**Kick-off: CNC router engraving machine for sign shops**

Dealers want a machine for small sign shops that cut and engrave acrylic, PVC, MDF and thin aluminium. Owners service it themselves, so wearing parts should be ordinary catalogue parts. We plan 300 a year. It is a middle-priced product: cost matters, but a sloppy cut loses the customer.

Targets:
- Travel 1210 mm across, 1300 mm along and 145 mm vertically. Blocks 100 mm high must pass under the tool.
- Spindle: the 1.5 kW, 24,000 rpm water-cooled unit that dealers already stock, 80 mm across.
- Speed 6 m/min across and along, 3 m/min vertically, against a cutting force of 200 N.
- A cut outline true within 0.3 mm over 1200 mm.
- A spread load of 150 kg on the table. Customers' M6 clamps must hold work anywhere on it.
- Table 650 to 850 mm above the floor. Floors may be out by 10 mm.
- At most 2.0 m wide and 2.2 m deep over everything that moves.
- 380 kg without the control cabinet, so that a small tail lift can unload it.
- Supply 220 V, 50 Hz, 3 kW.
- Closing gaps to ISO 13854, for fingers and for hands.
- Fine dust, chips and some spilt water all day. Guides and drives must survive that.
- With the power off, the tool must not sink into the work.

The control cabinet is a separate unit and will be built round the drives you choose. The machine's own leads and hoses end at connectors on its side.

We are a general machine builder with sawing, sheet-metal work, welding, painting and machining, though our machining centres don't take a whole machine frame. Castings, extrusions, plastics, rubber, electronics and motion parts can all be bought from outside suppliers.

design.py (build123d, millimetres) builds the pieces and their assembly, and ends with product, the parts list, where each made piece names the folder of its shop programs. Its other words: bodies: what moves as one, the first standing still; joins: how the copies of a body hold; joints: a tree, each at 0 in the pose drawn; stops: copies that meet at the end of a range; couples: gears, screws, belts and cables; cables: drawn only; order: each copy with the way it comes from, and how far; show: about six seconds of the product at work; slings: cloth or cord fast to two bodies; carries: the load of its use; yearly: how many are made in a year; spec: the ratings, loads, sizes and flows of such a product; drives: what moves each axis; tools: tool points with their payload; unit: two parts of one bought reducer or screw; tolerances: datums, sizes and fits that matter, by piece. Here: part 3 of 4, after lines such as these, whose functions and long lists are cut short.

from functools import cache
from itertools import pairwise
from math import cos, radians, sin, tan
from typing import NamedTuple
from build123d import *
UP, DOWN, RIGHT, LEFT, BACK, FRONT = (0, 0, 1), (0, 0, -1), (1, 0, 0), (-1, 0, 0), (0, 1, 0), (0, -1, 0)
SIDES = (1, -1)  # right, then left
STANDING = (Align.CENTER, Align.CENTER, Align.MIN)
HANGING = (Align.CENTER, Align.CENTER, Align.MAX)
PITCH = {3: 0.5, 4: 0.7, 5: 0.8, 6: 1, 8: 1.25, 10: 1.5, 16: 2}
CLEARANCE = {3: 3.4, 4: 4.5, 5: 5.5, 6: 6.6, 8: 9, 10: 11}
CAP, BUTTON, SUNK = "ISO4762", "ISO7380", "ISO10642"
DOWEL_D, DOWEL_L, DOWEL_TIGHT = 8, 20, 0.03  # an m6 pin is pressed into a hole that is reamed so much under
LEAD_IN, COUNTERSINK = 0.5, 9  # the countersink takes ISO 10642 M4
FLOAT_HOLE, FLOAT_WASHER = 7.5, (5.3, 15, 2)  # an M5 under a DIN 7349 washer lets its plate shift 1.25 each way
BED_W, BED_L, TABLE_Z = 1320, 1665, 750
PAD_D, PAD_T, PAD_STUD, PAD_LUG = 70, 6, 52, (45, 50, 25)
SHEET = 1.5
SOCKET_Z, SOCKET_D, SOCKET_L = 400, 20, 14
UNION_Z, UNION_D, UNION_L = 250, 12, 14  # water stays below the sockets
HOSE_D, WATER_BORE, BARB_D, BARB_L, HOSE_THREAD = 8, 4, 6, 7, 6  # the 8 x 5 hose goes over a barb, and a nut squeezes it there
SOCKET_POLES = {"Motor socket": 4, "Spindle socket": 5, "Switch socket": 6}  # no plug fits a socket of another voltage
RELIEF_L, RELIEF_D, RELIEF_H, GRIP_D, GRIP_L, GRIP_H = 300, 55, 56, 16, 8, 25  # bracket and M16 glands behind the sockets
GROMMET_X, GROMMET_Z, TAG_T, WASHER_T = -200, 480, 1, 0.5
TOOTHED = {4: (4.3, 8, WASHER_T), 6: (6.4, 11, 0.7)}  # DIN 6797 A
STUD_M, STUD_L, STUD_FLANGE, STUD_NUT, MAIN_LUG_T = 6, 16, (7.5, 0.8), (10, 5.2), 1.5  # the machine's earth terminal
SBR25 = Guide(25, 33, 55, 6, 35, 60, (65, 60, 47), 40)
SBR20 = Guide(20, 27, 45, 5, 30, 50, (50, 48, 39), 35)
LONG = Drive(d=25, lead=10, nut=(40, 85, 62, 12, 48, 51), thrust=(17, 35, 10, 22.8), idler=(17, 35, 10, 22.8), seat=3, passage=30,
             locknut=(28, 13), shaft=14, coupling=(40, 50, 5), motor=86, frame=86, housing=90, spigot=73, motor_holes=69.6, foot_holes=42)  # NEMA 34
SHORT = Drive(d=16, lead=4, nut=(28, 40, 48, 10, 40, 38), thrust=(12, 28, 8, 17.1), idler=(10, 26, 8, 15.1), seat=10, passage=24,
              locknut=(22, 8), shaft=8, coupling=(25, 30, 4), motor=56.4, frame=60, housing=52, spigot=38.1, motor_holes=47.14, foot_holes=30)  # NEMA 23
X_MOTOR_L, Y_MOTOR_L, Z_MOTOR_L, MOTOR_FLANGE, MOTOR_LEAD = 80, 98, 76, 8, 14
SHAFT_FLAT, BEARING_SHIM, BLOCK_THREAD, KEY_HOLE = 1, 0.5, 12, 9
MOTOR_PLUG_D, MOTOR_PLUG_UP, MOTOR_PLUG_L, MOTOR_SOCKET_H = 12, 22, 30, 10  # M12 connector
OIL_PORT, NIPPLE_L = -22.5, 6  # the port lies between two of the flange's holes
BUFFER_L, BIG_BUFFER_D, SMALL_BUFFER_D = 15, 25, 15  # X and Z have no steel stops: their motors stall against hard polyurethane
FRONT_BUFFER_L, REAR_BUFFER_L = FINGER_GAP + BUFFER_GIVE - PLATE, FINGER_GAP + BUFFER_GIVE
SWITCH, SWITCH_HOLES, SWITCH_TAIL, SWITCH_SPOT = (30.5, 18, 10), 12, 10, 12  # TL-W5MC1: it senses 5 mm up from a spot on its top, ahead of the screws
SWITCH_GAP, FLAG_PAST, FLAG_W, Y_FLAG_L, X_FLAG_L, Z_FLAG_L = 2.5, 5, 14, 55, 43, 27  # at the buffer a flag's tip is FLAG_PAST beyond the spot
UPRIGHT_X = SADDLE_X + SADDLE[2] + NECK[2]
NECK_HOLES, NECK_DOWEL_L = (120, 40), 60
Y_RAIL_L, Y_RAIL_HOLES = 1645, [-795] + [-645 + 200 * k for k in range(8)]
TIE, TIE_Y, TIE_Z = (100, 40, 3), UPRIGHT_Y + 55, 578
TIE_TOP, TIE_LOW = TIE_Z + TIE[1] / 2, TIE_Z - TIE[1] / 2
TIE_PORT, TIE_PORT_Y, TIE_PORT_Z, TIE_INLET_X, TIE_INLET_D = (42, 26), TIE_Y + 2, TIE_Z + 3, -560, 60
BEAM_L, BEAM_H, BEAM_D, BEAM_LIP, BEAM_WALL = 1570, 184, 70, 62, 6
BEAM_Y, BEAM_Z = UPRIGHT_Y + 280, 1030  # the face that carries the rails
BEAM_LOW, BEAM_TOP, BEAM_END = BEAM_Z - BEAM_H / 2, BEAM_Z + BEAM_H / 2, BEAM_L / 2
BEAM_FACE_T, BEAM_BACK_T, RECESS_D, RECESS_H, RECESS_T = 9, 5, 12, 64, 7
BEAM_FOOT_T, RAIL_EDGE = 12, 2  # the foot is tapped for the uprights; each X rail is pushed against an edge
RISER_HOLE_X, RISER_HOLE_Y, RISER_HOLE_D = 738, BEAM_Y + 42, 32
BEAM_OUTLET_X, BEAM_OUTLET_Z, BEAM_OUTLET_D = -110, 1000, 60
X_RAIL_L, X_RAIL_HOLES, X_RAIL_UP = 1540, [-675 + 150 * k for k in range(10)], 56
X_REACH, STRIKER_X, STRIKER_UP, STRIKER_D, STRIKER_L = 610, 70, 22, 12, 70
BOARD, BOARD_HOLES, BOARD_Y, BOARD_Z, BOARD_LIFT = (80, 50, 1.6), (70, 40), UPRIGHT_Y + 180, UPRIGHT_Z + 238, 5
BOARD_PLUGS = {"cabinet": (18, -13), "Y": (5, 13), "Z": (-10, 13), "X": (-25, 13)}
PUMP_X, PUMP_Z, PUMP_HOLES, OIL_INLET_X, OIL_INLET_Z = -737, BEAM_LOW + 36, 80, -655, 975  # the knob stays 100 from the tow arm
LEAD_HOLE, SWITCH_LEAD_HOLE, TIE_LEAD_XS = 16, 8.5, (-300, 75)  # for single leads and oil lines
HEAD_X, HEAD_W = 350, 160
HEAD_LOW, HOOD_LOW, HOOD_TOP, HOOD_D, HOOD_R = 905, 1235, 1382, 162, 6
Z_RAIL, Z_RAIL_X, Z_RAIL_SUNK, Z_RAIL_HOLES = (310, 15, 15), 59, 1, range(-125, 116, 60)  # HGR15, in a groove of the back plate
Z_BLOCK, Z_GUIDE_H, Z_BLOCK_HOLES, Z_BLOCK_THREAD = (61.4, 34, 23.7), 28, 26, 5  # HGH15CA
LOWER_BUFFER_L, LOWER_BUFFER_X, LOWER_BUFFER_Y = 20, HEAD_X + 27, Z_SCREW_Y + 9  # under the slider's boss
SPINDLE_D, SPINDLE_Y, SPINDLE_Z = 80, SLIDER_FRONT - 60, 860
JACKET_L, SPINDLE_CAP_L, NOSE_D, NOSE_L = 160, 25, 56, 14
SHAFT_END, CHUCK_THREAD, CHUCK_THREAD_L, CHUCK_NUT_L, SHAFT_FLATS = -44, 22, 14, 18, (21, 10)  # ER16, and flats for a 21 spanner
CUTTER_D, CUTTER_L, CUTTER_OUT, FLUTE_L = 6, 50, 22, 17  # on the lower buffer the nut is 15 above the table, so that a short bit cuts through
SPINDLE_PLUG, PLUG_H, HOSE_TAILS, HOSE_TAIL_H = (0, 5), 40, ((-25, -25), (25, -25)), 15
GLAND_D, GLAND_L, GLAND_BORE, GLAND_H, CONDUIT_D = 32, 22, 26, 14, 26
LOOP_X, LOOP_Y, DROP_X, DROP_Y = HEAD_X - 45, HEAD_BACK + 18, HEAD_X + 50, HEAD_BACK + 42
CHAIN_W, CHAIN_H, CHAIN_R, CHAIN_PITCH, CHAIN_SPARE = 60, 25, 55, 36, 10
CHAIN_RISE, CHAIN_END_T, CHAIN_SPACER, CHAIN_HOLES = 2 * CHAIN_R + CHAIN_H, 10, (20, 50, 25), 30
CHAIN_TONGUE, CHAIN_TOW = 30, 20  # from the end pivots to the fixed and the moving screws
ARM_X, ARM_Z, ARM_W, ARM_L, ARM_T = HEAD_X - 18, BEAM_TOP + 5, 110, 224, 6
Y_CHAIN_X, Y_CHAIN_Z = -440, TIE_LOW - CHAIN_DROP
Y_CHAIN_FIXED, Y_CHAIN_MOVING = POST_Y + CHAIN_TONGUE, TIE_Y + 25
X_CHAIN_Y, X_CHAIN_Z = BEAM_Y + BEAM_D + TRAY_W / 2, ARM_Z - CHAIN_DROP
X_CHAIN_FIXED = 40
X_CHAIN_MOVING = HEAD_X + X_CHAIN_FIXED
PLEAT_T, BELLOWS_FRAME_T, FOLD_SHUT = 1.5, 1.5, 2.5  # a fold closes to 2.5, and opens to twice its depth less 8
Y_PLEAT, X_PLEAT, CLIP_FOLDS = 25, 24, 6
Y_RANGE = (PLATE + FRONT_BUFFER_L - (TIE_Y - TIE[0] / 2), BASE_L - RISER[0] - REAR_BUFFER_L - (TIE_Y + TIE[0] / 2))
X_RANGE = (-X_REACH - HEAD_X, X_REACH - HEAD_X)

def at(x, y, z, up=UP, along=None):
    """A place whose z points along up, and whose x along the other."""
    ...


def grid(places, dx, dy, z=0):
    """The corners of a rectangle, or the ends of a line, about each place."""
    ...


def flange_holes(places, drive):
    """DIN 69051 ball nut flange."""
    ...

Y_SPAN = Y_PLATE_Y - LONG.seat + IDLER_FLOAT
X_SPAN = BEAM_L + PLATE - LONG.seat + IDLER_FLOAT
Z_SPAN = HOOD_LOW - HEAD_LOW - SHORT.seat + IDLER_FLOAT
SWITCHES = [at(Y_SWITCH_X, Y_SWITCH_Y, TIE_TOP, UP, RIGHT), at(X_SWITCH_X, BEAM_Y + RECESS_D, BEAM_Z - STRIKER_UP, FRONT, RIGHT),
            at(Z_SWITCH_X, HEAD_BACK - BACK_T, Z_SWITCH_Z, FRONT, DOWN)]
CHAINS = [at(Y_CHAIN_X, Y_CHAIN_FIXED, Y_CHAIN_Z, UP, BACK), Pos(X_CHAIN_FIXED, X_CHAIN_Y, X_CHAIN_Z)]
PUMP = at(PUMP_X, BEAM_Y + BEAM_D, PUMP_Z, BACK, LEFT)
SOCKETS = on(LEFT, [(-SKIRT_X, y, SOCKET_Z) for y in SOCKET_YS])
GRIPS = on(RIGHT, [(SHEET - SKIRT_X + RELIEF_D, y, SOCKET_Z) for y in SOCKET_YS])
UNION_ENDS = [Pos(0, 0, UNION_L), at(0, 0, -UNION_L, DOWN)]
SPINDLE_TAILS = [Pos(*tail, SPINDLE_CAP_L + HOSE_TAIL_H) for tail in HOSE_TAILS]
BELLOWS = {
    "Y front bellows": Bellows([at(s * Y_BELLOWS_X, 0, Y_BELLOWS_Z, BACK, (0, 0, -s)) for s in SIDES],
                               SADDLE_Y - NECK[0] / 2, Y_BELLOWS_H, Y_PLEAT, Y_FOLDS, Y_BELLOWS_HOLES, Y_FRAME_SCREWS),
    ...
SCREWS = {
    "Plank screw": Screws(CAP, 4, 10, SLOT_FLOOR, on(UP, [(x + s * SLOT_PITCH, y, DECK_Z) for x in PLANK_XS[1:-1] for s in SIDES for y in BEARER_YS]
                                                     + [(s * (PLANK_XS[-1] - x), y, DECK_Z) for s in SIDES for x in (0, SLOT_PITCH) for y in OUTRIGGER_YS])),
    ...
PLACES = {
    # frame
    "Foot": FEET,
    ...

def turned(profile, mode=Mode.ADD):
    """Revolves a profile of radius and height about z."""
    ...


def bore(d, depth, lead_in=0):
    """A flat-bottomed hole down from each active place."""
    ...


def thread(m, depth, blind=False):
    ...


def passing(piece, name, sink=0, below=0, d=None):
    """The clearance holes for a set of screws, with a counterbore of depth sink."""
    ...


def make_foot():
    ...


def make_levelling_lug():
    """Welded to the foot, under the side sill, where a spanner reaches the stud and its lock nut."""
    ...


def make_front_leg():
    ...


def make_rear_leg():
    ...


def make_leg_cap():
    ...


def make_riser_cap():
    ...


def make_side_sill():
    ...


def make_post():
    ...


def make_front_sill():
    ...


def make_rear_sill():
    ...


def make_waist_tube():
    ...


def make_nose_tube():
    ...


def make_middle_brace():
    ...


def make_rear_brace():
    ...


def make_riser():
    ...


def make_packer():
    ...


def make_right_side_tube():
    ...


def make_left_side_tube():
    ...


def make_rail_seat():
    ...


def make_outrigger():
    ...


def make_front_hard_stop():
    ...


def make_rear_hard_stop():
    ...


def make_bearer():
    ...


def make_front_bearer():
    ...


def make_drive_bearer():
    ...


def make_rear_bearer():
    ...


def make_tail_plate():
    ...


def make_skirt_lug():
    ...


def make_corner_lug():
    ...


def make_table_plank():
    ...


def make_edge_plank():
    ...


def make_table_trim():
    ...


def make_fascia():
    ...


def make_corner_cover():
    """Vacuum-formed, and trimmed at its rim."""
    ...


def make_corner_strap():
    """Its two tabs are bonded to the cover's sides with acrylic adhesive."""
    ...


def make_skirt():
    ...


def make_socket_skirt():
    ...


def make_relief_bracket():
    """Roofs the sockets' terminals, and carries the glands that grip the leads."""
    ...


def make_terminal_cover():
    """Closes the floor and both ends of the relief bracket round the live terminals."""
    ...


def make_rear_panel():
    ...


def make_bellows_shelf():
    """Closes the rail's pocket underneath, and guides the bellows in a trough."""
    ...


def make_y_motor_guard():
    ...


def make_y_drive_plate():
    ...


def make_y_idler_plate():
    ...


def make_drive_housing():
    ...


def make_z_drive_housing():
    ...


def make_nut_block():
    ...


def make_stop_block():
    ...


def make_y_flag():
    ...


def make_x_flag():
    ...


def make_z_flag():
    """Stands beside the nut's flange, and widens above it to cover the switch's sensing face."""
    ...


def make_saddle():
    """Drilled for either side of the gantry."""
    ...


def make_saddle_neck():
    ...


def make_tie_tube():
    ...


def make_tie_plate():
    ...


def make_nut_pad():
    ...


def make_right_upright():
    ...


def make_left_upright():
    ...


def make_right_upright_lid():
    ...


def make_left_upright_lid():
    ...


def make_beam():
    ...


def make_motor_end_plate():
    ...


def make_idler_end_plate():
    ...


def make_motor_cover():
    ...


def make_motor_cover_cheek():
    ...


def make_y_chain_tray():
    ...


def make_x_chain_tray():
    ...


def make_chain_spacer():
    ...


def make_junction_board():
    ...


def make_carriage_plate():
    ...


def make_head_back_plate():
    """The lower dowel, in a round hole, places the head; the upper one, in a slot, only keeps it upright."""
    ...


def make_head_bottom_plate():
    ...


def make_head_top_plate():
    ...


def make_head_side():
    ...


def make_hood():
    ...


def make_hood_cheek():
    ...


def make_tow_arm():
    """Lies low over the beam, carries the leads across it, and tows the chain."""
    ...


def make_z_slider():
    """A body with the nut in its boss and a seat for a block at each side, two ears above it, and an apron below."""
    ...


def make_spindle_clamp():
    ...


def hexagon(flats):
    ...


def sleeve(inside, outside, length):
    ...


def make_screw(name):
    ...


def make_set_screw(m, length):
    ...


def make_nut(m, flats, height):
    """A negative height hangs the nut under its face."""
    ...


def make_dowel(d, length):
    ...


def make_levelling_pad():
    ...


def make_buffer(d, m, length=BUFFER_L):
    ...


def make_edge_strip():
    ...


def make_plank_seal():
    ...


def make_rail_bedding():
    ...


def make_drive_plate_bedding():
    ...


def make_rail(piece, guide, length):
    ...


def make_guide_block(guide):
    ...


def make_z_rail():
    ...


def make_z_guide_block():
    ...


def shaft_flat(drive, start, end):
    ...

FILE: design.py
def make_ball_screw(drive, span):
    """With a journal at each end, a thread for the locknut and a flat for the coupling."""
    r, journal, collar = drive.d / 2, drive.thrust[0] / 2, drive.thrust[3] / 2 - 1
    idler, idler_collar, foot = drive.idler[0] / 2, drive.idler[3] / 2 - 1, -span - drive.idler[2]
    neck, tip = drive.stack + drive.locknut[1] + 1.5, drive.joint - 1
    with BuildPart() as screw:
        turned([(0, foot), (idler - LEAD_IN, foot), (idler, foot + LEAD_IN), (idler, -span), (idler_collar, -span), (r, 2 - span),
                (r, -2), (collar, 0), (journal, 0), (journal, neck), (drive.shaft / 2, neck), (drive.shaft / 2, tip - LEAD_IN),
                (drive.shaft / 2 - LEAD_IN, tip), (0, tip)])
        shaft_flat(drive, neck + 1, tip)
    return screw.part


def oil_port(drive):
    """The tip of the nipple on a ball nut's flange, looking outward."""
    return Rot(0, 0, OIL_PORT) * at(drive.nut[2] / 2 + NIPPLE_L, 0, drive.nut[3] / 2, RIGHT)


def make_ball_nut(drive, m):
    body, length, flange, thick, flats, _ = drive.nut
    with BuildPart() as nut:
        with BuildSketch():
            Circle(flange / 2)
            Rectangle(flange, flats, mode=Mode.INTERSECT)
        extrude(amount=thick)
        Cylinder(body / 2 - 0.02, length - thick, align=HANGING)
        with Locations((0, 0, thick)):
            bore(drive.d + 0.1, length)
        with Locations(*flange_holes([Pos(0, 0, thick)], drive)):
            bore(CLEARANCE[m], thick)
        with Locations(oil_port(drive)):
            Cylinder(3, NIPPLE_L + 1, align=HANGING)
            bore(2, NIPPLE_L)
    return nut.part


def make_inner_ring(bearing):
    return sleeve(bearing[0], bearing[3], bearing[2])


def make_outer_ring(bearing):
    return sleeve(bearing[3] + 0.1, bearing[1], bearing[2])


def make_locknut(drive):
    (d, high), inside, nose = drive.locknut, drive.thrust[0] / 2, drive.thrust[3] / 2 - 0.5
    with BuildPart() as nut:
        turned([(inside, 0), (nose, 0), (d / 2, 1.5), (d / 2, high), (inside, high)])
        with PolarLocations(d / 2, 4):
            Box(4, 4, high, align=STANDING, mode=Mode.SUBTRACT)
    return nut.part


def make_coupling(drive):
    d, length, m = drive.coupling
    half = [(drive.shaft / 2 + 0.01, length / 2), (d / 2, length / 2), (d / 2, length / 8), (d / 2 - 3, length / 8)]
    with BuildPart() as coupling:
        turned(half + [(r, -z) for r, z in half[::-1]])
        with Locations(*[at(0, d / 2, s * length / 3, BACK) for s in SIDES]):
            thread(m, d / 2)
    return coupling.part


def make_motor_stator(drive, length, m):
    with BuildPart() as stator:
        with BuildSketch():
            RectangleRounded(drive.motor, drive.motor, 5)
        extrude(amount=length)
        with BuildSketch(Plane.XY.offset(MOTOR_FLANGE)):
            with GridLocations(drive.motor, drive.motor, 2, 2):
                RectangleRounded(*[drive.motor - drive.motor_holes + 2 * m + 2] * 2, m)
        extrude(amount=length, mode=Mode.SUBTRACT)
        Cylinder(drive.spigot / 2, 1.6, align=HANGING)
        turned([(0, -2), (drive.shaft / 2 + 0.03, -2), (drive.shaft / 2 + 0.03, 12), (0.3 * drive.motor, 12), (0.3 * drive.motor, length - 14),
                (drive.shaft / 2 + 0.03, length - 14), (drive.shaft / 2 + 0.03, length - 3), (0, length - 3)], Mode.SUBTRACT)
        with Locations((0, 0, MOTOR_FLANGE)), GridLocations(drive.motor_holes, drive.motor_holes, 2, 2):
            bore(CLEARANCE[m], MOTOR_FLANGE)
        with Locations(at(-drive.motor / 2, 0, length - MOTOR_LEAD, LEFT)):
            Cylinder(MOTOR_PLUG_D / 2, MOTOR_SOCKET_H, align=STANDING)
    return stator.part


def make_motor_plug():
    with BuildPart() as plug:
        turned([(MOTOR_PLUG_D / 2, 2), (8, 2), (8, 13), (7, 13), (7, MOTOR_PLUG_UP + 7, 2), (0, MOTOR_PLUG_UP + 7), (0, MOTOR_SOCKET_H), (MOTOR_PLUG_D / 2, MOTOR_SOCKET_H)])
        with Locations(at(0, 0, MOTOR_PLUG_UP, RIGHT)):
            Cylinder(5, MOTOR_PLUG_L, align=STANDING)
    return plug.part


def make_motor_rotor(drive, length):
    tip, r, drum = drive.joint + 1 - drive.face, drive.shaft / 2, 0.3 * drive.motor - 0.3
    with BuildPart() as rotor:
        turned([(0, tip), (r - LEAD_IN, tip), (r, tip + LEAD_IN), (r, 12.2), (drum, 12.2), (drum, length - 14.2), (r, length - 14.2), (r, length - 4), (0, length - 4)])
        shaft_flat(drive, tip, -2.5)
    return rotor.part


def make_home_switch():
    with BuildPart() as switch:
        with Locations((SWITCH[0] / 2 - SWITCH_TAIL, 0)):
            Box(*SWITCH, align=STANDING)
        with Locations((0, 0, SWITCH[2])), GridLocations(0, SWITCH_HOLES, 1, 2):
            bore(CLEARANCE[3], SWITCH[2])
        with Locations((SWITCH_SPOT, 0, SWITCH[2])):
            bore(FLAG_W, 0.2)  # the sensing face
    return switch.part


def make_bellows(name):
    b, t = BELLOWS[name], BELLOWS_FRAME_T
    crests = [((b.pleat - PLEAT_T) * (k % 2), t + (b.length - 2 * t) * k / (2 * b.folds)) for k in range(2 * b.folds + 1)]
    with BuildPart() as bellows:
        with BuildSketch(Plane.YZ):
            Polygon(*crests, *[(u + PLEAT_T, v) for u, v in crests[::-1]], align=None)
            with Locations((0, 0), (0, b.length - t)):
                Rectangle(b.pleat, t, align=Align.MIN)
        extrude(amount=b.width / 2, both=True)
        for start, screw in zip((0, b.length - t), b.screws):
            near, far = min(0, screw - 4), max(b.pleat, screw + 4)
            with Locations((0, (near + far) / 2, start)):
                Box(b.holes + 12, far - near, t, align=STANDING)  # the end frame's tab
        if name[0] == "X":  # stiffeners clip onto both rails, and keep the pleats in line
            shaft = BEAM_LIP - SBR20.centre
            with BuildSketch(*[Plane.XY.offset(z - 0.5) for _, z in crests[CLIP_FOLDS + 3::2 * CLIP_FOLDS]]):
                with GridLocations(2 * X_RAIL_UP, 0, 2, 1):
                    with Locations((0, b.pleat - PLEAT_T)):
                        Rectangle(SBR20.shaft + 10, shaft + 3 - b.pleat + PLEAT_T, align=(Align.CENTER, Align.MIN))
                    with Locations((0, shaft)):
                        Circle(SBR20.shaft / 2 + 0.2, mode=Mode.SUBTRACT)
            extrude(amount=1)
        passing(name, f"{name[0]} bellows screw")
        passing(name, f"{name[0]} bellows tow screw")
        if name[0] == "Z":
            with Locations((0, b.pleat + 0.5)):
                Box(SHORT.nut[2] + 4, b.pleat, b.length, align=(Align.CENTER, Align.MIN, Align.MIN), mode=Mode.SUBTRACT)  # clears the screw and its bearing
    return bellows.part


def chain_runs(fixed, moving, travel):
    straight = max(abs(moving + end - fixed) for end in travel) + CHAIN_SPARE
    return (straight + moving - fixed) / 2, (straight - moving + fixed) / 2


Y_RUNS, X_RUNS = chain_runs(Y_CHAIN_FIXED, Y_CHAIN_MOVING, Y_RANGE), chain_runs(X_CHAIN_FIXED, X_CHAIN_MOVING, X_RANGE)


def make_drag_chain(lower, upper):
    low, high = CHAIN_H / 2, CHAIN_H / 2 + 2 * CHAIN_R
    with BuildLine() as path:
        Line((0, low), (lower, low))
        ThreePointArc((lower, low), (lower + CHAIN_R, low + CHAIN_R), (lower, high))
        Line((lower, high), (lower - upper, high))
    line = path.wire()
    count = round(line.length / CHAIN_PITCH)
    links = [Pos(line @ ((k + 0.5) / count)) * Rot(0, 0, line.tangent_angle_at((k + 0.5) / count)) for k in range(count)]
    with BuildPart() as chain:
        with BuildSketch(Plane.XZ):
            with Locations(*links), GridLocations(0, CHAIN_H - 5, 1, 2):
                Rectangle(12, 2)  # cross bars
        extrude(amount=CHAIN_W / 2 - 1, both=True)
        with BuildSketch(*[Plane.XZ.offset(y) for y in (CHAIN_W / 2 - 5, -CHAIN_W / 2)]):
            with Locations(*links):
                SlotOverall(line.length / count + 8, CHAIN_H - 2)  # side links
        extrude(amount=5)
        with Locations((-CHAIN_TONGUE - 10, 0)):
            Box(CHAIN_TONGUE + 24, CHAIN_W - 1, 4, align=(Align.MIN, Align.CENTER, Align.MIN))
        with Locations((-CHAIN_TONGUE, 0, 4)), GridLocations(0, CHAIN_HOLES, 1, 2):
            bore(CLEARANCE[4], 4)
    return chain.part

def make_chain_end():
    """The bracket that forks over the chain's last link."""
    with BuildPart() as end:
        with Locations((10, 0)):
            Box(44, CHAIN_W + 7, CHAIN_END_T + CHAIN_H - 2, align=HANGING)
            with Locations((0, 0, -CHAIN_END_T)):
                Box(44, CHAIN_W + 0.4, CHAIN_H, align=HANGING, mode=Mode.SUBTRACT)
        with GridLocations(0, CHAIN_HOLES, 1, 2):
            thread(5, CHAIN_END_T)
    return end.part


def make_socket(poles):
    with BuildPart() as socket:
        turned([(0, -SOCKET_L), (SOCKET_D / 2, -SOCKET_L), (SOCKET_D / 2, 0), (12, 0), (12, 2), (10, 2), (10, 10), (8, 10), (8, 2), (0, 2)])
        with Locations((0, 0, 2)):
            with PolarLocations(4.5, poles, start_angle=30):
                Cylinder(1, 6, align=STANDING)
            with Locations((-8, 0)):
                Box(2.5, 2, 8, align=STANDING)  # key
    return socket.part


def hose_barb():
    """Up from each active place."""
    Cylinder(BARB_D / 2 - 0.4, BARB_L, align=STANDING)
    with Locations((0, 0, BARB_L / 2)):
        Cone(BARB_D / 2, BARB_D / 2 - 0.4, BARB_L / 2, align=STANDING)


def make_water_union():
    with BuildPart() as union:
        Cylinder(UNION_D / 2, 2 * UNION_L)
        extrude(hexagon(17), 5)
        with Locations(*UNION_ENDS):
            hose_barb()
        Cylinder(WATER_BORE / 2, 2 * (UNION_L + BARB_L), mode=Mode.SUBTRACT)
    return union.part


def make_hose_nut():
    with BuildPart() as nut:
        extrude(hexagon(14), -HOSE_THREAD)
        turned([(0, 0), (6.8, 0), (6.8, BARB_L, 1.5), (0, BARB_L)])
        thread(UNION_D, HOSE_THREAD)
        Cylinder(HOSE_D / 2 + 0.1, BARB_L, align=STANDING, mode=Mode.SUBTRACT)
    return nut.part


def make_grommet(hole, wall):
    r = hole / 2
    with BuildPart() as grommet:
        turned([(r - 4, -2), (r - 0.5, -2), (r + 1, 0), (r, 0), (r, wall), (r + 2, wall), (r + 2, wall + 2), (r - 4, wall + 2)])
    return grommet.part


def make_conduit_gland():
    with BuildPart() as gland:
        extrude(hexagon(36), 5)
        turned([(0, -GLAND_L), (GLAND_D / 2, -GLAND_L), (GLAND_D / 2, 5), (17, 5), (17, GLAND_H), (0, GLAND_H)])
        Cylinder(GLAND_BORE / 2 + 0.2, 3 * GLAND_L, mode=Mode.SUBTRACT)
    return gland.part


def make_cable_gland():
    with BuildPart() as gland:
        extrude(hexagon(19), 3.5)
        turned([(0, -GRIP_L), (GRIP_D / 2, -GRIP_L), (GRIP_D / 2, 3.5), (7.6, 3.5), (7.6, 5.5), (10.6, 5.5), (10.6, 19), (7.6, GRIP_H), (0, GRIP_H)])
        Cylinder(4.5, 3 * GRIP_H, mode=Mode.SUBTRACT)
    return gland.part


def make_earth_tag(m, t):
    """A ring with a crimp barrel."""
    with BuildPart() as tag:
        with BuildSketch():
            Circle(m + 0.5)
            Rectangle(4 * m, m + 1, align=(Align.MIN, Align.CENTER))
            Circle(TOOTHED[m][0] / 2, mode=Mode.SUBTRACT)
        extrude(amount=t)
        with Locations((3 * m + 1, 0)):
            Box(2 * m, m + 1, m + 1, align=STANDING)
    return tag.part


def make_earth_washer(m):
    inside, outside, t = TOOTHED[m]
    with BuildPart() as washer:
        add(sleeve(inside, outside, t))
        with PolarLocations(outside / 2, 8):
            Box(2, 1, t, align=STANDING, mode=Mode.SUBTRACT)
    return washer.part


def make_earth_stud():
    with BuildPart() as stud:
        Cylinder(STUD_FLANGE[0] / 2, STUD_FLANGE[1], align=STANDING)
        Cylinder(STUD_M / 2, STUD_L, align=STANDING)
    return stud.part


def make_oil_pump():
    """Hand pump with its reservoir and two metered outlets underneath."""
    with BuildPart() as pump:
        with BuildSketch():
            RectangleRounded(PUMP_HOLES + 16, 30, 4)
        extrude(amount=4)
        with BuildSketch():
            RectangleRounded(62, 70, 8)
        extrude(amount=50)
        with Locations(at(0, 35, 26, BACK)):
            Cylinder(4, 18, align=STANDING)
            with Locations((0, 0, 18)):
                Cylinder(14, 8, align=STANDING)
        with Locations(*[at(x, -35, 26, FRONT) for x in (-6, 6)]):
            Cylinder(4, 8, align=STANDING)
        passing("Oil pump", "Pump screw")
    return pump.part


# ---------------------------------------------------------------- spindle
def make_spindle_jacket():
    r = SPINDLE_D / 2 - 0.01
    with BuildPart() as jacket:
        turned([(13, -NOSE_L), (NOSE_D / 2 - 1, -NOSE_L), (NOSE_D / 2, 1 - NOSE_L), (NOSE_D / 2, 0), (r - 2, 0), (r, 2), (r, JACKET_L),
                (31, JACKET_L), (31, 36), (20, 36), (20, 16), (23.5, 16), (23.5, -8), (13, -8)])
        turned([(34, 40), (37, 40), (37, JACKET_L), (34, JACKET_L)], Mode.SUBTRACT)  # water space
    return jacket.part


def make_spindle_stator():
    with BuildPart() as stator:
        turned([(20, 0, 3), (29, 0, 3), (29, 12), (31, 12), (31, 88), (29, 88), (29, 100, 3), (20, 100, 3), (20, 88), (17.3, 88), (17.3, 12), (20, 12)])
    return stator.part


def make_spindle_cap():
    r = SPINDLE_D / 2 - 0.01
    with BuildPart() as cap:
        turned([(16, 0), (r, 0), (r, SPINDLE_CAP_L - 1), (r - 1, SPINDLE_CAP_L), (0, SPINDLE_CAP_L), (0, 11), (13, 11), (13, 9), (16, 9)])
        with Locations((0, 0, SPINDLE_CAP_L)):
            with Locations(SPINDLE_PLUG):
                Box(26, 26, 3, align=STANDING)
                Cylinder(11, 22, align=STANDING)
                Cylinder(8, PLUG_H, align=STANDING)
            with Locations(*HOSE_TAILS):
                Cylinder(UNION_D / 2, HOSE_TAIL_H, align=STANDING)
            with PolarLocations(30, 4, start_angle=0):
                bore(7, 2)  # sunk heads of the cap's screws
        with BuildSketch(Plane.XY.offset(SPINDLE_CAP_L - 2)), PolarLocations(30, 4):
            add(hexagon(3))
        extrude(amount=-2, mode=Mode.SUBTRACT)
        with BuildSketch(Plane.XY.offset(SPINDLE_CAP_L)), Locations(*HOSE_TAILS):
            add(hexagon(14))
        extrude(amount=6)
        with Locations(*SPINDLE_TAILS):
            hose_barb()
            Cylinder(WATER_BORE / 2, 2 * (SPINDLE_CAP_L + HOSE_TAIL_H), mode=Mode.SUBTRACT)
    return cap.part


def make_spindle_rotor():
    shoulder, (across, high) = SHAFT_END + CHUCK_THREAD_L, SHAFT_FLATS
    with BuildPart() as rotor:
        turned([(8, SHAFT_END), (CHUCK_THREAD / 2, SHAFT_END), (CHUCK_THREAD / 2, shoulder), (12.47, shoulder), (12.47, 16.1), (15, 16.1), (15, 58), (17, 58),
                (17, 142), (10, 142), (10, JACKET_L - 0.1), (7.47, JACKET_L - 0.1), (7.47, JACKET_L + 9), (0, JACKET_L + 9),
                (0, SHAFT_END + 28), (5, SHAFT_END + 28), (5, SHAFT_END + 21)])
        with Locations((0, 0, (shoulder - NOSE_L) / 2)), GridLocations(2 * across, 0, 2, 1):
            Box(across, across, high, mode=Mode.SUBTRACT)
    return rotor.part


def make_collet():
    with BuildPart() as collet:
        turned([(CUTTER_D / 2, -6), (6, -6), (6, -3), (8, -3), (8, 0), (5, 21), (CUTTER_D / 2, 21)])
        with Locations((0, 0, -6)), PolarLocations(0, 3):
            Box(20, 0.5, 22, align=STANDING, mode=Mode.SUBTRACT)
    return collet.part


def make_collet_nut():
    with BuildPart() as nut:
        extrude(Plane.XY.offset(-6) * hexagon(25), 8)
        turned([(0, 2), (14, 2), (14, CHUCK_NUT_L - 6), (0, CHUCK_NUT_L - 6)])
        with Locations((0, 0, CHUCK_NUT_L - 6)):
            bore(CHUCK_THREAD, CHUCK_NUT_L - 3)
            bore(12.2, CHUCK_NUT_L)
    return nut.part


def make_cutter():
    with BuildPart() as cutter:
        Cylinder(CUTTER_D / 2, CUTTER_L, align=STANDING)
        with BuildSketch():
            with PolarLocations(0, 2):
                Polygon((0, -4), (4, -4), (4, 2.2), (2, 2.2), (3, -0.4), (0.8, 0.3), align=None)  # two straight flutes, raked and relieved to cut clockwise
        extrude(amount=FLUTE_L, mode=Mode.SUBTRACT)
    return cutter.part


class Station(NamedTuple):
    """A place that the whole harness passes: side by side in a chain, or else as a round bundle."""
    body: str
    point: tuple
    way: tuple
    across: tuple = FRONT
    flat: bool = False


LANES = {  # across and up in a chain; across and up in the bundle
    "X motor": (-21, 0, -10, 3), "earth": (-21, 0, -9, 3), "water in": (-12.6, 0, -5, -4), "spindle": (-3.2, 0, -1, 4.5), "water out": (6.2, 0, 3.8, -4),
    "Z motor": (14.6, 0, 7.8, 3.5), "switch": (21.5, -3, 10.4, -2.5), "spare": (21.5, 3, 4.5, 10), "oil": (0, 0, -0.6, -9.5), "second switch": (0, 0, -6.5, 10)}


def lane(name, stations, backward=False):
    in_chain, in_bundle = LANES[name][:2], LANES[name][2:]
    points = []
    for body, point, way, across, flat in stations:
        way = Vector(way).normalized()
        up = way.cross(Vector(across)).normalized()
        a, b = in_chain if flat else in_bundle
        shift = up.cross(way) * a + up * b
        points.append((body, tuple(Vector(point) + shift), tuple(-way if backward else way)))
    return points[::-1] if backward else points


def through_chain(chain, runs, fixed, moving, across):
    (lower, upper), z = runs, CHAIN_H / 2
    out = tuple(chain.x_axis.direction)
    back = tuple(-chain.x_axis.direction)
    stops = [(fixed, -50, z, out), (fixed, lower, z, out), (fixed, lower + CHAIN_R, z + CHAIN_R, UP),
             (moving, lower, z + 2 * CHAIN_R, back), (moving, lower - upper - 30, z + 2 * CHAIN_R, back)]
    return [Station(body, tuple((chain * Pos(x, 0, up)).position), way, across, True) for body, x, up, way in stops]


def end(body, place, x=0, y=0, z=0, way=UP):
    """A point and a direction that are given on a copy."""
    spot = place * at(x, y, z, way)
    return [(body, tuple(spot.position), tuple(spot.z_axis.direction))]


def lead(d, finish, *runs):
    return {"d": d, "finish": finish, "through": [[body, list(point), list(way)] for run in runs for body, point, way in run]}


IN_Y_CHAIN = through_chain(CHAINS[0], Y_RUNS, "frame", "gantry", RIGHT) + [
    Station("gantry", (Y_CHAIN_X - 55, TIE_Y - 52, TIE_LOW - 45), LEFT),
    Station("gantry", (TIE_INLET_X, TIE_Y - 1, TIE_LOW + 1), (-0.6, 0.35, 0.72))]
IN_TIE_PORT = [Station("gantry", (55 - UPRIGHT_X, TIE_PORT_Y, TIE_PORT_Z - 1), LEFT), Station("gantry", (-UPRIGHT_X - 12, TIE_PORT_Y, TIE_PORT_Z), LEFT),
               Station("gantry", (-RISER_HOLE_X, TIE_PORT_Y + 15, TIE_PORT_Z + 65), (0, 0.4, 1))]
UP_THE_UPRIGHT = [Station("gantry", (-RISER_HOLE_X, BEAM_Y - 10, BEAM_LOW - 62), (0, 0.8, 0.6)),
                  Station("gantry", (-RISER_HOLE_X, RISER_HOLE_Y, BEAM_LOW - 8), UP), Station("gantry", (-RISER_HOLE_X, RISER_HOLE_Y, BEAM_LOW + BEAM_FOOT_T + 4), UP)]
IN_BEAM = [Station("gantry", (60 - RISER_HOLE_X, RISER_HOLE_Y, BEAM_OUTLET_Z + 10), RIGHT), Station("gantry", (BEAM_OUTLET_X - 60, RISER_HOLE_Y, BEAM_OUTLET_Z), RIGHT),
           Station("gantry", (BEAM_OUTLET_X, BEAM_Y + BEAM_D - 2, BEAM_OUTLET_Z), (0.6, 0.8, 0))]
IN_X_CHAIN = through_chain(CHAINS[1], X_RUNS, "gantry", "carriage", FRONT) + [
    Station("carriage", (HEAD_X - 36, X_CHAIN_Y - 8, ARM_Z - 8), (-0.1, -0.4, 1)),
    Station("carriage", (HEAD_X - 30, X_CHAIN_Y - 52, ARM_Z + 23), (0.4, -0.9, 0), DOWN)]
INTO_HOOD = [Station("carriage", (DROP_X - 36, DROP_Y + 28, ARM_Z + 20), (0.8, -0.6, 0), DOWN),
             Station("carriage", (DROP_X, DROP_Y, ARM_Z + 62), UP, (0.8, -0.6, 0)), Station("carriage", (DROP_X, DROP_Y, HOOD_LOW + GLAND_L), UP, RIGHT)]
LOOP = [Station("carriage", (LOOP_X, LOOP_Y, HOOD_TOP + GLAND_H), UP, RIGHT),
        Station("carriage", (LOOP_X - 10, LOOP_Y - 85, HOOD_TOP + 84), (-0.1, -1, 0.2), RIGHT),
        Station("carriage", (LOOP_X - 12, LOOP_Y - 245, HOOD_TOP + 62), (0, -1, -0.6), RIGHT),
        Station("slide", (LOOP_X - 5, LOOP_Y - 318, HOOD_TOP - 65), DOWN, RIGHT),
        Station("slide", (HEAD_X - 12, SPINDLE_Y - 58, SPINDLE_Z + 286), (0.25, 0.65, -0.7), RIGHT)]
TO_BEAM = IN_Y_CHAIN + IN_TIE_PORT + UP_THE_UPRIGHT
TO_HOOD = TO_BEAM + IN_BEAM + IN_X_CHAIN + INTO_HOOD
TO_SPINDLE = TO_HOOD + [Station("carriage", (LOOP_X, LOOP_Y, HOOD_TOP - GLAND_L), UP, RIGHT)] + LOOP


def from_socket(k):
    return end("frame", SOCKETS[k], z=-SOCKET_L, way=DOWN) + end("frame", GRIPS[k], z=GRIP_H + 5)


def to_motor(body, k):
    return end(body, PLACES["Motor plug"][k], MOTOR_PLUG_L, 0, MOTOR_PLUG_UP, LEFT)


def to_switch(body, k):
    return end(body, SWITCHES[k], -SWITCH_TAIL, 0, SWITCH[2] / 2, RIGHT)


def at_board(plug, way):
    return end("gantry", PLACES["Junction board"][0], *BOARD_PLUGS[plug], BOARD[2], way)


def from_pump(side):
    """An oil line from one of the pump's outlets, round under it and into the beam's back."""
    return (end("gantry", PUMP, 6 * side, -43, 26, FRONT) + end("gantry", PUMP, -30, -66 - 3 * side, 26, LEFT)
            + end("gantry", PUMP, -66 - 3 * side, -30, 26, BACK) + [("gantry", (OIL_INLET_X + 3 * side, BEAM_Y + BEAM_D, OIL_INLET_Z), FRONT)])


def to_spindle(spot, height):
    return end("slide", PLACES["Spindle cap"][0], *spot, SPINDLE_CAP_L + height, DOWN)


# ================================================================ names of copies, and steps of assembly
def placed(name, piece):
    return [place * piece for place in PLACES[name]]


def copies(*names):
    """Every copy of the pieces named; ("Piece", 1, 2) picks those numbers."""
    picks = [(name, *range(1, len(PLACES[name]) + 1)) if isinstance(name, str) else name for name in names]
    return [f"{name}-{k}" for name, *numbers in picks for k in numbers]


def place_of(copy):
    name, _, number = copy.rpartition("-")
    return PLACES[name][int(number) - 1]


def put(way, travel, *names):
    return [{"put": copies(*names), "from": list(way), "travel": travel}]


def put_along(travel, *names):
    """Each copy comes in from the side its own z points to, or from the opposite side if the travel is negative."""
    steps = {}
    for copy in copies(*names):
        way = place_of(copy).z_axis.direction * (1 if travel > 0 else -1)
        steps.setdefault(tuple(round(v) for v in way), []).append(copy)
    return [{"put": some, "from": list(way), "travel": abs(travel)} for way, some in steps.items()]


def drive_in(*names, deep=1):
    return [step for name in names for step in put_along(SCREWS[name if isinstance(name, str) else name[0]].length + deep, name)]


def group(name, way, travel, *steps):
    return [{"group": name, "steps": [step for some in steps for step in some]}, {"put": ["@" + name], "from": list(way), "travel": travel}]


def lay_plank(plank, aside=3):
    """In from the rear under the gantry, down, and sideways into its place."""
    return [{"put": copies(plank), "path": [[aside, 0, 0], [0, 0, 10], [0, BED_L + 80, 0]]}]


def joined(how, piece, other, count=1):
    """Joins each copy of a piece to the nearest copies of another."""
    return [[a, b, how] for a in copies(piece)
            for b in sorted(copies(other), key=lambda c: (place_of(c).position - place_of(a).position).length)[:count]]


def drive_end(k, way, axis):
    """Bearings, locknut, housing, coupling and motor of the k-th long drive."""
    four = range(4 * k - 3, 4 * k + 1)
    return [*put(way, 70, ("Thrust bearing inner", 2 * k - 1), ("Thrust bearing outer", 2 * k - 1)),
            *put(way, 70, ("Thrust bearing inner", 2 * k), ("Thrust bearing outer", 2 * k)),
            *put(way, 50, ("Bearing shim", k)), *put(way, 50, ("Locknut", k)), *put(way, 70, ("Drive housing", k)), *drive_in(("Housing screw", *four)),
            *put(way, 70, ("Coupling", k)), *put(way, 60, f"{axis} motor stator", f"{axis} motor rotor"),
            *drive_in(("Motor screw", *four)), *put_along(40, ("Set screw", 2 * k - 1, 2 * k)), *put_along(15, ("Motor plug", k))]


def made(material, finish, *names):
    return {name: {"folder": name.lower().replace(" ", "_"), "material": material, "finish": finish} for name in names}


def bought(what, material, finish, grams, *threads):
    return {"bought": what, "material": material, "finish": finish, "grams": grams, **({"threads": list(threads)} if threads else {})}


def male(d, pitch, start, stop):
    return {"male": True, "d": d, "pitch": pitch, "from": [0, 0, start], "to": [0, 0, stop]}


def female(d, pitch, start, stop):
    return {**male(d, pitch, start, stop), "male": False}


def taps(m, depth, places):
    return [{"male": False, "d": m, "pitch": PITCH[m], "from": list(p.position), "to": list((p * Pos(0, 0, -depth)).position)} for p in places]


def journal_thread(drive):
    return male(drive.thrust[0], 1, drive.stack, drive.stack + drive.locknut[1] + 1.5)


def motor_socket_thread(drive, length):
    foot = Vector(-drive.motor / 2, 0, length - MOTOR_LEAD)
    return {"male": True, "d": MOTOR_PLUG_D, "pitch": 1, "from": list(foot), "to": list(foot - Vector(MOTOR_SOCKET_H, 0))}


def hose_thread(place):
    return {"male": True, "d": UNION_D, "pitch": 1, "from": list((place * Pos(0, 0, -HOSE_THREAD - 2)).position), "to": list(place.position)}


def coupling_taps(drive):
    d, length, m = drive.coupling
    return taps(m, (d - drive.shaft) / 2, [at(0, d / 2, s * length / 3, BACK) for s in SIDES])


if __name__ == "__main__":
    assembly = Compound(children=[
        *placed("Foot", make_foot()),  # Foot
        *placed("Levelling lug", make_levelling_lug()),  # Levelling lug
        *placed("Levelling pad", make_levelling_pad()),  # Levelling pad
        *placed("Levelling nut", make_nut(16, 24, 14.8)),  # Levelling nut
        *placed("Front leg", make_front_leg()),  # Front leg
        *placed("Rear leg", make_rear_leg()),  # Rear leg
        *placed("Leg cap", make_leg_cap()),  # Leg cap
        *placed("Side sill", make_side_sill()),  # Side sill
        *placed("Post", make_post()),  # Post
        *placed("Front sill", make_front_sill()),  # Front sill
        *placed("Rear sill", make_rear_sill()),  # Rear sill
        *placed("Waist tube", make_waist_tube()),  # Waist tube
        *placed("Nose tube", make_nose_tube()),  # Nose tube
        *placed("Middle brace", make_middle_brace()),  # Middle brace
        *placed("Rear brace", make_rear_brace()),  # Rear brace
        *placed("Riser", make_riser()),  # Riser
        *placed("Riser cap", make_riser_cap()),  # Riser cap
        *placed("Packer", make_packer()),  # Packer
        *placed("Right side tube", make_right_side_tube()),  # Right side tube
        *placed("Left side tube", make_left_side_tube()),  # Left side tube
        *placed("Rail seat", make_rail_seat()),  # Rail seat
        *placed("Outrigger", make_outrigger()),  # Outrigger
        *placed("Front hard stop", make_front_hard_stop()),  # Front hard stop
        *placed("Rear hard stop", make_rear_hard_stop()),  # Rear hard stop
        *placed("Front bearer", make_front_bearer()),  # Front bearer
        *placed("Bearer", make_bearer()),  # Bearer
        *placed("Drive bearer", make_drive_bearer()),  # Drive bearer
        *placed("Rear bearer", make_rear_bearer()),  # Rear bearer
        *placed("Tail plate", make_tail_plate()),  # Tail plate
        *placed("Skirt lug", make_skirt_lug()),  # Skirt lug
        *placed("Corner lug", make_corner_lug()),  # Corner lug
        *placed("Table plank", make_table_plank()),  # Table plank
        *placed("Edge plank", make_edge_plank()),  # Edge plank
        *placed("Plank seal", make_plank_seal()),  # Plank seal
        *placed("Table trim", make_table_trim()),  # Table trim
        *placed("Fascia", make_fascia()),  # Fascia
        *placed("Edge strip", make_edge_strip()),  # Edge strip
        *placed("Corner cover", make_corner_cover()),  # Corner cover
        *placed("Corner strap", make_corner_strap()),  # Corner strap
        *placed("Skirt", make_skirt()),  # Skirt
        *placed("Socket skirt", make_socket_skirt()),  # Socket skirt
        *placed("Rear panel", make_rear_panel()),  # Rear panel
        *placed("Bellows shelf", make_bellows_shelf()),  # Bellows shelf
        *placed("Y motor guard", make_y_motor_guard()),  # Y motor guard
        *placed("Relief bracket", make_relief_bracket()),  # Relief bracket
        *placed("Terminal cover", make_terminal_cover()),  # Terminal cover
        *placed("Cable gland", make_cable_gland()),  # Cable gland
        *placed("Cable gland nut", make_nut(GRIP_D, 22, -5)),  # Cable gland nut
        *placed("Motor socket", make_socket(SOCKET_POLES["Motor socket"])),  # Motor socket
        *placed("Switch socket", make_socket(SOCKET_POLES["Switch socket"])),  # Switch socket
        *placed("Spindle socket", make_socket(SOCKET_POLES["Spindle socket"])),  # Spindle socket
        *placed("Socket nut", make_nut(SOCKET_D, 24, -3)),  # Socket nut
        *placed("Water union", make_water_union()),  # Water union
        *placed("Union nut", make_nut(UNION_D, 17, -4)),  # Union nut
        *placed("Hose nut", make_hose_nut()),  # Hose nut
        *placed("Grommet", make_grommet(LEAD_HOLE, SHEET)),  # Grommet
        *placed("Y drive plate", make_y_drive_plate()),  # Y drive plate
        *placed("Y idler plate", make_y_idler_plate()),  # Y idler plate
        *placed("Drive plate bedding", make_drive_plate_bedding()),  # Drive plate bedding
        *placed("Plate washer", sleeve(*FLOAT_WASHER)),  # Plate washer
        *placed("Y ball screw", make_ball_screw(LONG, Y_SPAN)),  # Y ball screw
        *placed("X ball screw", make_ball_screw(LONG, X_SPAN)),  # X ball screw
        *placed("Y ball nut", make_ball_nut(LONG, 6)),  # Y ball nut
        *placed("X ball nut", make_ball_nut(LONG, 6)),  # X ball nut
        *placed("Nut block", make_nut_block()),  # Nut block
        *placed("Thrust bearing inner", make_inner_ring(LONG.thrust)),  # Thrust bearing inner
        *placed("Thrust bearing outer", make_outer_ring(LONG.thrust)),  # Thrust bearing outer
        *placed("Idler bearing inner", make_inner_ring(LONG.idler)),  # Idler bearing inner
        *placed("Idler bearing outer", make_outer_ring(LONG.idler)),  # Idler bearing outer
        *placed("Bearing shim", sleeve(25, LONG.thrust[1] - 0.1, BEARING_SHIM)),  # Bearing shim
        *placed("Locknut", make_locknut(LONG)),  # Locknut
        *placed("Drive housing", make_drive_housing()),  # Drive housing
        *placed("Coupling", make_coupling(LONG)),  # Coupling
        *placed("Set screw", make_set_screw(5, 12)),  # Set screw
        *placed("Y motor stator", make_motor_stator(LONG, Y_MOTOR_L, 6)),  # Y motor stator
        *placed("Y motor rotor", make_motor_rotor(LONG, Y_MOTOR_L)),  # Y motor rotor
        *placed("X motor stator", make_motor_stator(LONG, X_MOTOR_L, 6)),  # X motor stator
        *placed("X motor rotor", make_motor_rotor(LONG, X_MOTOR_L)),  # X motor rotor
        *placed("Rail bedding", make_rail_bedding()),  # Rail bedding
        *placed("Y rail", make_rail("Y rail", SBR25, Y_RAIL_L)),  # Y rail
        *placed("Y guide block", make_guide_block(SBR25)),  # Y guide block
        *placed("Saddle", make_saddle()),  # Saddle
        *placed("Saddle neck", make_saddle_neck()),  # Saddle neck
        *placed("Upright dowel", make_dowel(DOWEL_D, NECK_DOWEL_L)),  # Upright dowel
        *placed("Tie tube", make_tie_tube()),  # Tie tube
        *placed("Tie plate", make_tie_plate()),  # Tie plate
        *placed("Nut pad", make_nut_pad()),  # Nut pad
        *placed("Right upright", make_right_upright()),  # Right upright
        *placed("Left upright", make_left_upright()),  # Left upright
        *placed("Right upright lid", make_right_upright_lid()),  # Right upright lid
        *placed("Left upright lid", make_left_upright_lid()),  # Left upright lid
        *placed("Beam", make_beam()),  # Beam
        *placed("Beam dowel", make_dowel(DOWEL_D, DOWEL_L)),  # Beam dowel
        *placed("Motor end plate", make_motor_end_plate()),  # Motor end plate
        *placed("Idler end plate", make_idler_end_plate()),  # Idler end plate
        *placed("Motor cover", make_motor_cover()),  # Motor cover
        *placed("Motor cover cheek", make_motor_cover_cheek()),  # Motor cover cheek
        *placed("X rail", make_rail("X rail", SBR20, X_RAIL_L)),  # X rail
        *placed("X guide block", make_guide_block(SBR20)),  # X guide block
        *placed("Junction board", make_junction_board()),  # Junction board
        *placed("Board spacer", sleeve(3.2, 6, BOARD_LIFT)),  # Board spacer
        *placed("Oil pump", make_oil_pump()),  # Oil pump
        *placed("Earth tag", make_earth_tag(4, TAG_T)),  # Earth tag
        *placed("Earth washer", make_earth_washer(4)),  # Earth washer
        *placed("Earth nut", make_nut(4, 7, 3.2)),  # Earth nut
        *placed("Earth stud", make_earth_stud()),  # Earth stud
        *placed("Main earth lug", make_earth_tag(STUD_M, MAIN_LUG_T)),  # Main earth lug
        *placed("Main earth washer", make_earth_washer(STUD_M)),  # Main earth washer
        *placed("Main earth nut", make_nut(STUD_M, *STUD_NUT)),  # Main earth nut
        *placed("Motor plug", make_motor_plug()),  # Motor plug
        *placed("Tie inlet grommet", make_grommet(TIE_INLET_D, TIE[2])),  # Tie inlet grommet
        *placed("Beam outlet grommet", make_grommet(BEAM_OUTLET_D, BEAM_BACK_T)),  # Beam outlet grommet
        *placed("Tie grommet", make_grommet(LEAD_HOLE, TIE[2])),  # Tie grommet
        *placed("Y front buffer", make_buffer(BIG_BUFFER_D, 6, FRONT_BUFFER_L)),  # Y front buffer
        *placed("Y rear buffer", make_buffer(BIG_BUFFER_D, 6, REAR_BUFFER_L)),  # Y rear buffer
        *placed("Stop block", make_stop_block()),  # Stop block
        *placed("Buffer", make_buffer(SMALL_BUFFER_D, 4)),  # Buffer
        *placed("Z lower buffer", make_buffer(BIG_BUFFER_D, 6, LOWER_BUFFER_L)),  # Z lower buffer
        *placed("Home switch", make_home_switch()),  # Home switch
        *placed("Y flag", make_y_flag()),  # Y flag
        *placed("X flag", make_x_flag()),  # X flag
        *placed("Z flag", make_z_flag()),  # Z flag
        *placed("Y chain tray", make_y_chain_tray()),  # Y chain tray
        *placed("X chain tray", make_x_chain_tray()),  # X chain tray
        *placed("Y drag chain", make_drag_chain(*Y_RUNS)),  # Y drag chain
        *placed("X drag chain", make_drag_chain(*X_RUNS)),  # X drag chain
        *placed("Y chain end", make_chain_end()),  # Y chain end
        *placed("X chain end", make_chain_end()),  # X chain end
        *placed("Chain spacer", make_chain_spacer()),  # Chain spacer
        *placed("Chain nut", make_nut(4, 7, 3.2)),  # Chain nut
        *placed("Carriage plate", make_carriage_plate()),  # Carriage plate
        *placed("Striker pin", make_dowel(STRIKER_D, STRIKER_L)),  # Striker pin
        *placed("Head dowel", make_dowel(DOWEL_D, DOWEL_L)),  # Head dowel
        *placed("Head back plate", make_head_back_plate()),  # Head back plate
        *placed("Head bottom plate", make_head_bottom_plate()),  # Head bottom plate
        *placed("Head top plate", make_head_top_plate()),  # Head top plate
        *placed("Head side", make_head_side()),  # Head side
        *placed("Hood", make_hood()),  # Hood
        *placed("Hood cheek", make_hood_cheek()),  # Hood cheek
        *placed("Tow arm", make_tow_arm()),  # Tow arm
        *placed("Conduit gland", make_conduit_gland()),  # Conduit gland
        *placed("Gland nut", make_nut(GLAND_D, 41, -6)),  # Gland nut
        *placed("Z rail", make_z_rail()),  # Z rail
        *placed("Z guide block", make_z_guide_block()),  # Z guide block
        *placed("Z slider", make_z_slider()),  # Z slider
        *placed("Z ball screw", make_ball_screw(SHORT, Z_SPAN)),  # Z ball screw
        *placed("Z ball nut", make_ball_nut(SHORT, 5)),  # Z ball nut
        *placed("Z thrust bearing inner", make_inner_ring(SHORT.thrust)),  # Z thrust bearing inner
        *placed("Z thrust bearing outer", make_outer_ring(SHORT.thrust)),  # Z thrust bearing outer
        *placed("Z idler bearing inner", make_inner_ring(SHORT.idler)),  # Z idler bearing inner
        *placed("Z idler bearing outer", make_outer_ring(SHORT.idler)),  # Z idler bearing outer
        *placed("Z bearing shim", sleeve(20, SHORT.thrust[1] - 0.1, BEARING_SHIM)),  # Z bearing shim
        *placed("Z locknut", make_locknut(SHORT)),  # Z locknut
        *placed("Z drive housing", make_z_drive_housing()),  # Z drive housing
        *placed("Z coupling", make_coupling(SHORT)),  # Z coupling
        *placed("Z set screw", make_set_screw(4, 8)),  # Z set screw
        *placed("Z motor stator", make_motor_stator(SHORT, Z_MOTOR_L, 4)),  # Z motor stator
        *placed("Z motor rotor", make_motor_rotor(SHORT, Z_MOTOR_L)),  # Z motor rotor
        *placed("Spindle clamp", make_spindle_clamp()),  # Spindle clamp
        *placed("Spindle jacket", make_spindle_jacket()),  # Spindle jacket
        *placed("Spindle stator", make_spindle_stator()),  # Spindle stator
        *placed("Spindle cap", make_spindle_cap()),  # Spindle cap
        *placed("Spindle front bearing", sleeve(25, 47, 24)),  # Spindle front bearing
        *placed("Spindle rear bearing", sleeve(15, 32, 9)),  # Spindle rear bearing
        *placed("Spindle rotor", make_spindle_rotor()),  # Spindle rotor
        *placed("Collet", make_collet()),  # Collet
        *placed("Collet nut", make_collet_nut()),  # Collet nut
        *placed("Cutter", make_cutter()),  # Cutter
        *placed("Y front bellows", make_bellows("Y front bellows")),  # Y front bellows
        *placed("Y rear bellows", make_bellows("Y rear bellows")),  # Y rear bellows
        *placed("X left bellows", make_bellows("X left bellows")),  # X left bellows
        *placed("X right bellows", make_bellows("X right bellows")),  # X right bellows
        *placed("Z upper bellows", make_bellows("Z upper bellows")),  # Z upper bellows
        *placed("Z lower bellows", make_bellows("Z lower bellows")),  # Z lower bellows
        *placed("Plank screw", make_screw("Plank screw")),  # Plank screw
        *placed("Trim screw", make_screw("Trim screw")),  # Trim screw
        *placed("Fascia screw", make_screw("Fascia screw")),  # Fascia screw
        *placed("Corner screw", make_screw("Corner screw")),  # Corner screw
        *placed("Skirt screw", make_screw("Skirt screw")),  # Skirt screw
        *placed("Rear panel screw", make_screw("Rear panel screw")),  # Rear panel screw
        *placed("Shelf screw", make_screw("Shelf screw")),  # Shelf screw
        *placed("Y tray screw", make_screw("Y tray screw")),  # Y tray screw
        *placed("Chain screw", make_screw("Chain screw")),  # Chain screw
        *placed("Y tow screw", make_screw("Y tow screw")),  # Y tow screw
        *placed("X tow screw", make_screw("X tow screw")),  # X tow screw
        *placed("Guard screw", make_screw("Guard screw")),  # Guard screw
        *placed("Terminal cover screw", make_screw("Terminal cover screw")),  # Terminal cover screw
        *placed("Y rail screw", make_screw("Y rail screw")),  # Y rail screw
        *placed("Saddle screw", make_screw("Saddle screw")),  # Saddle screw
        *placed("Upright screw", make_screw("Upright screw")),  # Upright screw
        *placed("Tie screw", make_screw("Tie screw")),  # Tie screw
        *placed("Lid screw", make_screw("Lid screw")),  # Lid screw
        *placed("Y drive plate screw", make_screw("Y drive plate screw")),  # Y drive plate screw
        *placed("Y idler plate screw", make_screw("Y idler plate screw")),  # Y idler plate screw
        *placed("Y nut block screw", make_screw("Y nut block screw")),  # Y nut block screw
        *placed("X nut block screw", make_screw("X nut block screw")),  # X nut block screw
        *placed("Flange screw", make_screw("Flange screw")),  # Flange screw
        *placed("Housing screw", make_screw("Housing screw")),  # Housing screw
        *placed("Motor screw", make_screw("Motor screw")),  # Motor screw
        *placed("Beam screw", make_screw("Beam screw")),  # Beam screw
        *placed("End screw", make_screw("End screw")),  # End screw
        *placed("X rail screw", make_screw("X rail screw")),  # X rail screw
        *placed("Carriage screw", make_screw("Carriage screw")),  # Carriage screw
        *placed("Stop screw", make_screw("Stop screw")),  # Stop screw
        *placed("Switch screw", make_screw("Switch screw")),  # Switch screw
        *placed("Flag screw", make_screw("Flag screw")),  # Flag screw
        *placed("Motor cover screw", make_screw("Motor cover screw")),  # Motor cover screw
        *placed("X tray screw", make_screw("X tray screw")),  # X tray screw
        *placed("Pump screw", make_screw("Pump screw")),  # Pump screw
        *placed("Board screw", make_screw("Board screw")),  # Board screw
        *placed("Back plate screw", make_screw("Back plate screw")),  # Back plate screw
        *placed("Head plate screw", make_screw("Head plate screw")),  # Head plate screw
        *placed("Z rail screw", make_screw("Z rail screw")),  # Z rail screw
        *placed("Z block screw", make_screw("Z block screw")),  # Z block screw
        *placed("Z flange screw", make_screw("Z flange screw")),  # Z flange screw
        *placed("Z housing screw", make_screw("Z housing screw")),  # Z housing screw
        *placed("Z motor screw", make_screw("Z motor screw")),  # Z motor screw
        *placed("Clamp screw", make_screw("Clamp screw")),  # Clamp screw
        *placed("Pinch screw", make_screw("Pinch screw")),  # Pinch screw
        *placed("Head side screw", make_screw("Head side screw")),  # Head side screw
        *placed("Hood screw", make_screw("Hood screw")),  # Hood screw
        *placed("Tow arm screw", make_screw("Tow arm screw")),  # Tow arm screw

        *placed("Earth screw", make_screw("Earth screw")),  # Earth screw
        *placed("Y bellows screw", make_screw("Y bellows screw")),  # Y bellows screw
        *placed("X bellows screw", make_screw("X bellows screw")),  # X bellows screw
        *placed("Z bellows screw", make_screw("Z bellows screw")),  # Z bellows screw
        *placed("Y bellows tow screw", make_screw("Y bellows tow screw")),  # Y bellows tow screw
        *placed("X bellows tow screw", make_screw("X bellows tow screw")),  # X bellows tow screw
        *placed("Z bellows tow screw", make_screw("Z bellows tow screw")),  # Z bellows tow screw
    ])

S235, DC01, AL6061, AL6063 = "mild steel S235", "steel DC01", "aluminium 6061-T6", "aluminium 6063-T6"
BEARING_STEEL, SHAFT_STEEL = "bearing steel 100Cr6", "hardened shaft steel"
BLUE, WHITE, BRIGHT = "#3478cc paint", "#f4f4f2 paint", "aluminium"
Y_SCREW, X_SCREW, Z_SCREW = "ball screw SFU2510 C7, 1574 long", "ball screw SFU2510 C7, 1652 long", "ball screw SFU1604 C7, 369 long"
Y_MOTOR, X_MOTOR = "stepper motor NEMA 34, 86 x 98, 6.8 N m, 48 V 4.2 A", "stepper motor NEMA 34, 86 x 80, 4.5 N m, 48 V 4.2 A"
Z_MOTOR = "stepper motor NEMA 23, 76 long, 2 N m, 48 V 3 A"
MOTOR_SPINDLE = "water-cooled spindle motor 80 mm, 220 V 1500 W 400 Hz, 24000 rpm, ER16"

product = {
    "name": "CNC router engraving machine",
    "yearly": 300,
    "pieces": {
        **made(S235, BLUE, "Foot", "Front leg", "Rear leg", "Leg cap", "Side sill", "Post", "Front sill", "Rear sill", "Waist tube", "Nose tube",
               "Middle brace", "Rear brace", "Riser", "Riser cap", "Packer", "Right side tube", "Left side tube", "Rail seat", "Front bearer",
               "Bearer", "Drive bearer", "Rear bearer", "Tail plate", "Skirt lug", "Corner lug", "Levelling lug",
               "Outrigger", "Front hard stop", "Rear hard stop"),
        **made(DC01, BLUE, "Socket skirt", "Relief bracket", "Y motor guard"),
        **made(AL6061, BLUE, "Skirt", "Rear panel"),
        **made(AL6061, WHITE, "Fascia"),
        **made(DC01, WHITE, "Bellows shelf", "Motor cover", "Motor cover cheek", "X chain tray", "Head side", "Hood", "Hood cheek"),
        **made(DC01, "zinc steel", "Y chain tray", "Y flag", "X flag", "Z flag", "Terminal cover", "Corner strap"),
        **made(S235, WHITE, "Saddle", "Tie tube", "Tie plate", "Nut pad", "Tow arm"),
        **made(AL6063, BRIGHT, "Table plank", "Edge plank", "Table trim"),
        **made(AL6063, WHITE, "Beam"),
        **made("aluminium A356", WHITE, "Right upright", "Left upright"),
        **made("ABS", "#f4f4f2 plastic", "Right upright lid", "Left upright lid"),
        **made("ABS", "#3478cc plastic", "Corner cover"),
        **made(AL6061, WHITE, "Motor end plate", "Idler end plate", "Head back plate", "Head bottom plate", "Head top plate"),
        **made(AL6061, BRIGHT, "Y drive plate", "Y idler plate", "Drive housing", "Nut block", "Stop block", "Chain spacer", "Carriage plate",
               "Z slider", "Z drive housing", "Spindle clamp", "Saddle neck"),
        **made("FR4", "green plastic", "Junction board"),
        **{name: {"bought": f"{s.standard} M{s.m}x{s.length}", "finish": "blackened steel" if s.standard == CAP else "zinc steel"} for name, s in SCREWS.items()},
        "Set screw": {"bought": "ISO4026 M5x12"},
        "Z set screw": {"bought": "ISO4026 M4x8"},
        "Chain nut": {"bought": "ISO4032 M4"},
        "Earth nut": {"bought": "ISO4032 M4"},
        "Main earth nut": {"bought": f"ISO4032 M{STUD_M}"},
        "Levelling nut": {"bought": "ISO4032 M16"},
        "Upright dowel": {"bought": f"ISO2338 {DOWEL_D}x{NECK_DOWEL_L}"},
        "Beam dowel": {"bought": f"ISO2338 {DOWEL_D}x{DOWEL_L}"},
        "Head dowel": {"bought": f"ISO2338 {DOWEL_D}x{DOWEL_L}"},
        "Striker pin": bought(f"hardened dowel pin ISO 8734 A, {STRIKER_D} m6 x {STRIKER_L}", BEARING_STEEL, "steel", 62),
        "Levelling pad": bought("levelling foot M16 with hexagon top, pad 70", S235, "zinc steel", 260, male(16, 2, 0, PAD_STUD)),
        "Y rail": bought(f"supported round linear rail SBR25, {Y_RAIL_L} long", SHAFT_STEEL, "chrome", 8650),
        "Rail bedding": bought("steel-filled epoxy bedding compound, for a rail", "resin", "grey plastic", 560),
        "Drive plate bedding": bought("steel-filled epoxy bedding compound, for a pad", "resin", "grey plastic", 8),
        "Plate washer": bought("heavy washer DIN 7349 M5, 5.3 x 15 x 2", S235, "zinc steel", 2.4),
        "X rail": bought(f"supported round linear rail SBR20, {X_RAIL_L} long", SHAFT_STEEL, "chrome", 5390),
        "Y guide block": bought("open linear ball bushing block SBR25UU", AL6061, BRIGHT, 450, *taps(6, BLOCK_THREAD, grid([Pos()], SBR25.holes, SBR25.holes, SBR25.height))),
        "X guide block": bought("open linear ball bushing block SBR20UU", AL6061, BRIGHT, 200, *taps(6, BLOCK_THREAD, grid([Pos()], SBR20.holes, SBR20.holes, SBR20.height))),
        "Z rail": bought(f"profile linear rail HGR15, {Z_RAIL[0]} long", SHAFT_STEEL, "steel", 450),
        "Z guide block": bought("linear ball guide block HGH15CA, preloaded ZA, with wipers", BEARING_STEEL, "steel", 180,
                                *taps(4, Z_BLOCK_THREAD, grid([Pos()], Z_BLOCK_HOLES, Z_BLOCK_HOLES, Z_GUIDE_H))),
        "Y ball screw": bought(Y_SCREW, SHAFT_STEEL, "steel", 5350, journal_thread(LONG)),
        "Y ball nut": bought(Y_SCREW, BEARING_STEEL, "steel", 600),
        "X ball screw": bought(X_SCREW, SHAFT_STEEL, "steel", 5635, journal_thread(LONG)),
        "X ball nut": bought(X_SCREW, BEARING_STEEL, "steel", 600),
        "Z ball screw": bought(Z_SCREW, SHAFT_STEEL, "steel", 495, journal_thread(SHORT)),
        "Z ball nut": bought(Z_SCREW, BEARING_STEEL, "steel", 190),
        "Thrust bearing inner": bought("sealed angular contact ball bearing 7003-2RZ, 17 x 35 x 10", BEARING_STEEL, "steel", 14),
        "Thrust bearing outer": bought("sealed angular contact ball bearing 7003-2RZ, 17 x 35 x 10", BEARING_STEEL, "steel", 28),
        "Z thrust bearing inner": bought("sealed angular contact ball bearing 7001-2RZ, 12 x 28 x 8", BEARING_STEEL, "steel", 7),
        "Z thrust bearing outer": bought("sealed angular contact ball bearing 7001-2RZ, 12 x 28 x 8", BEARING_STEEL, "steel", 15),
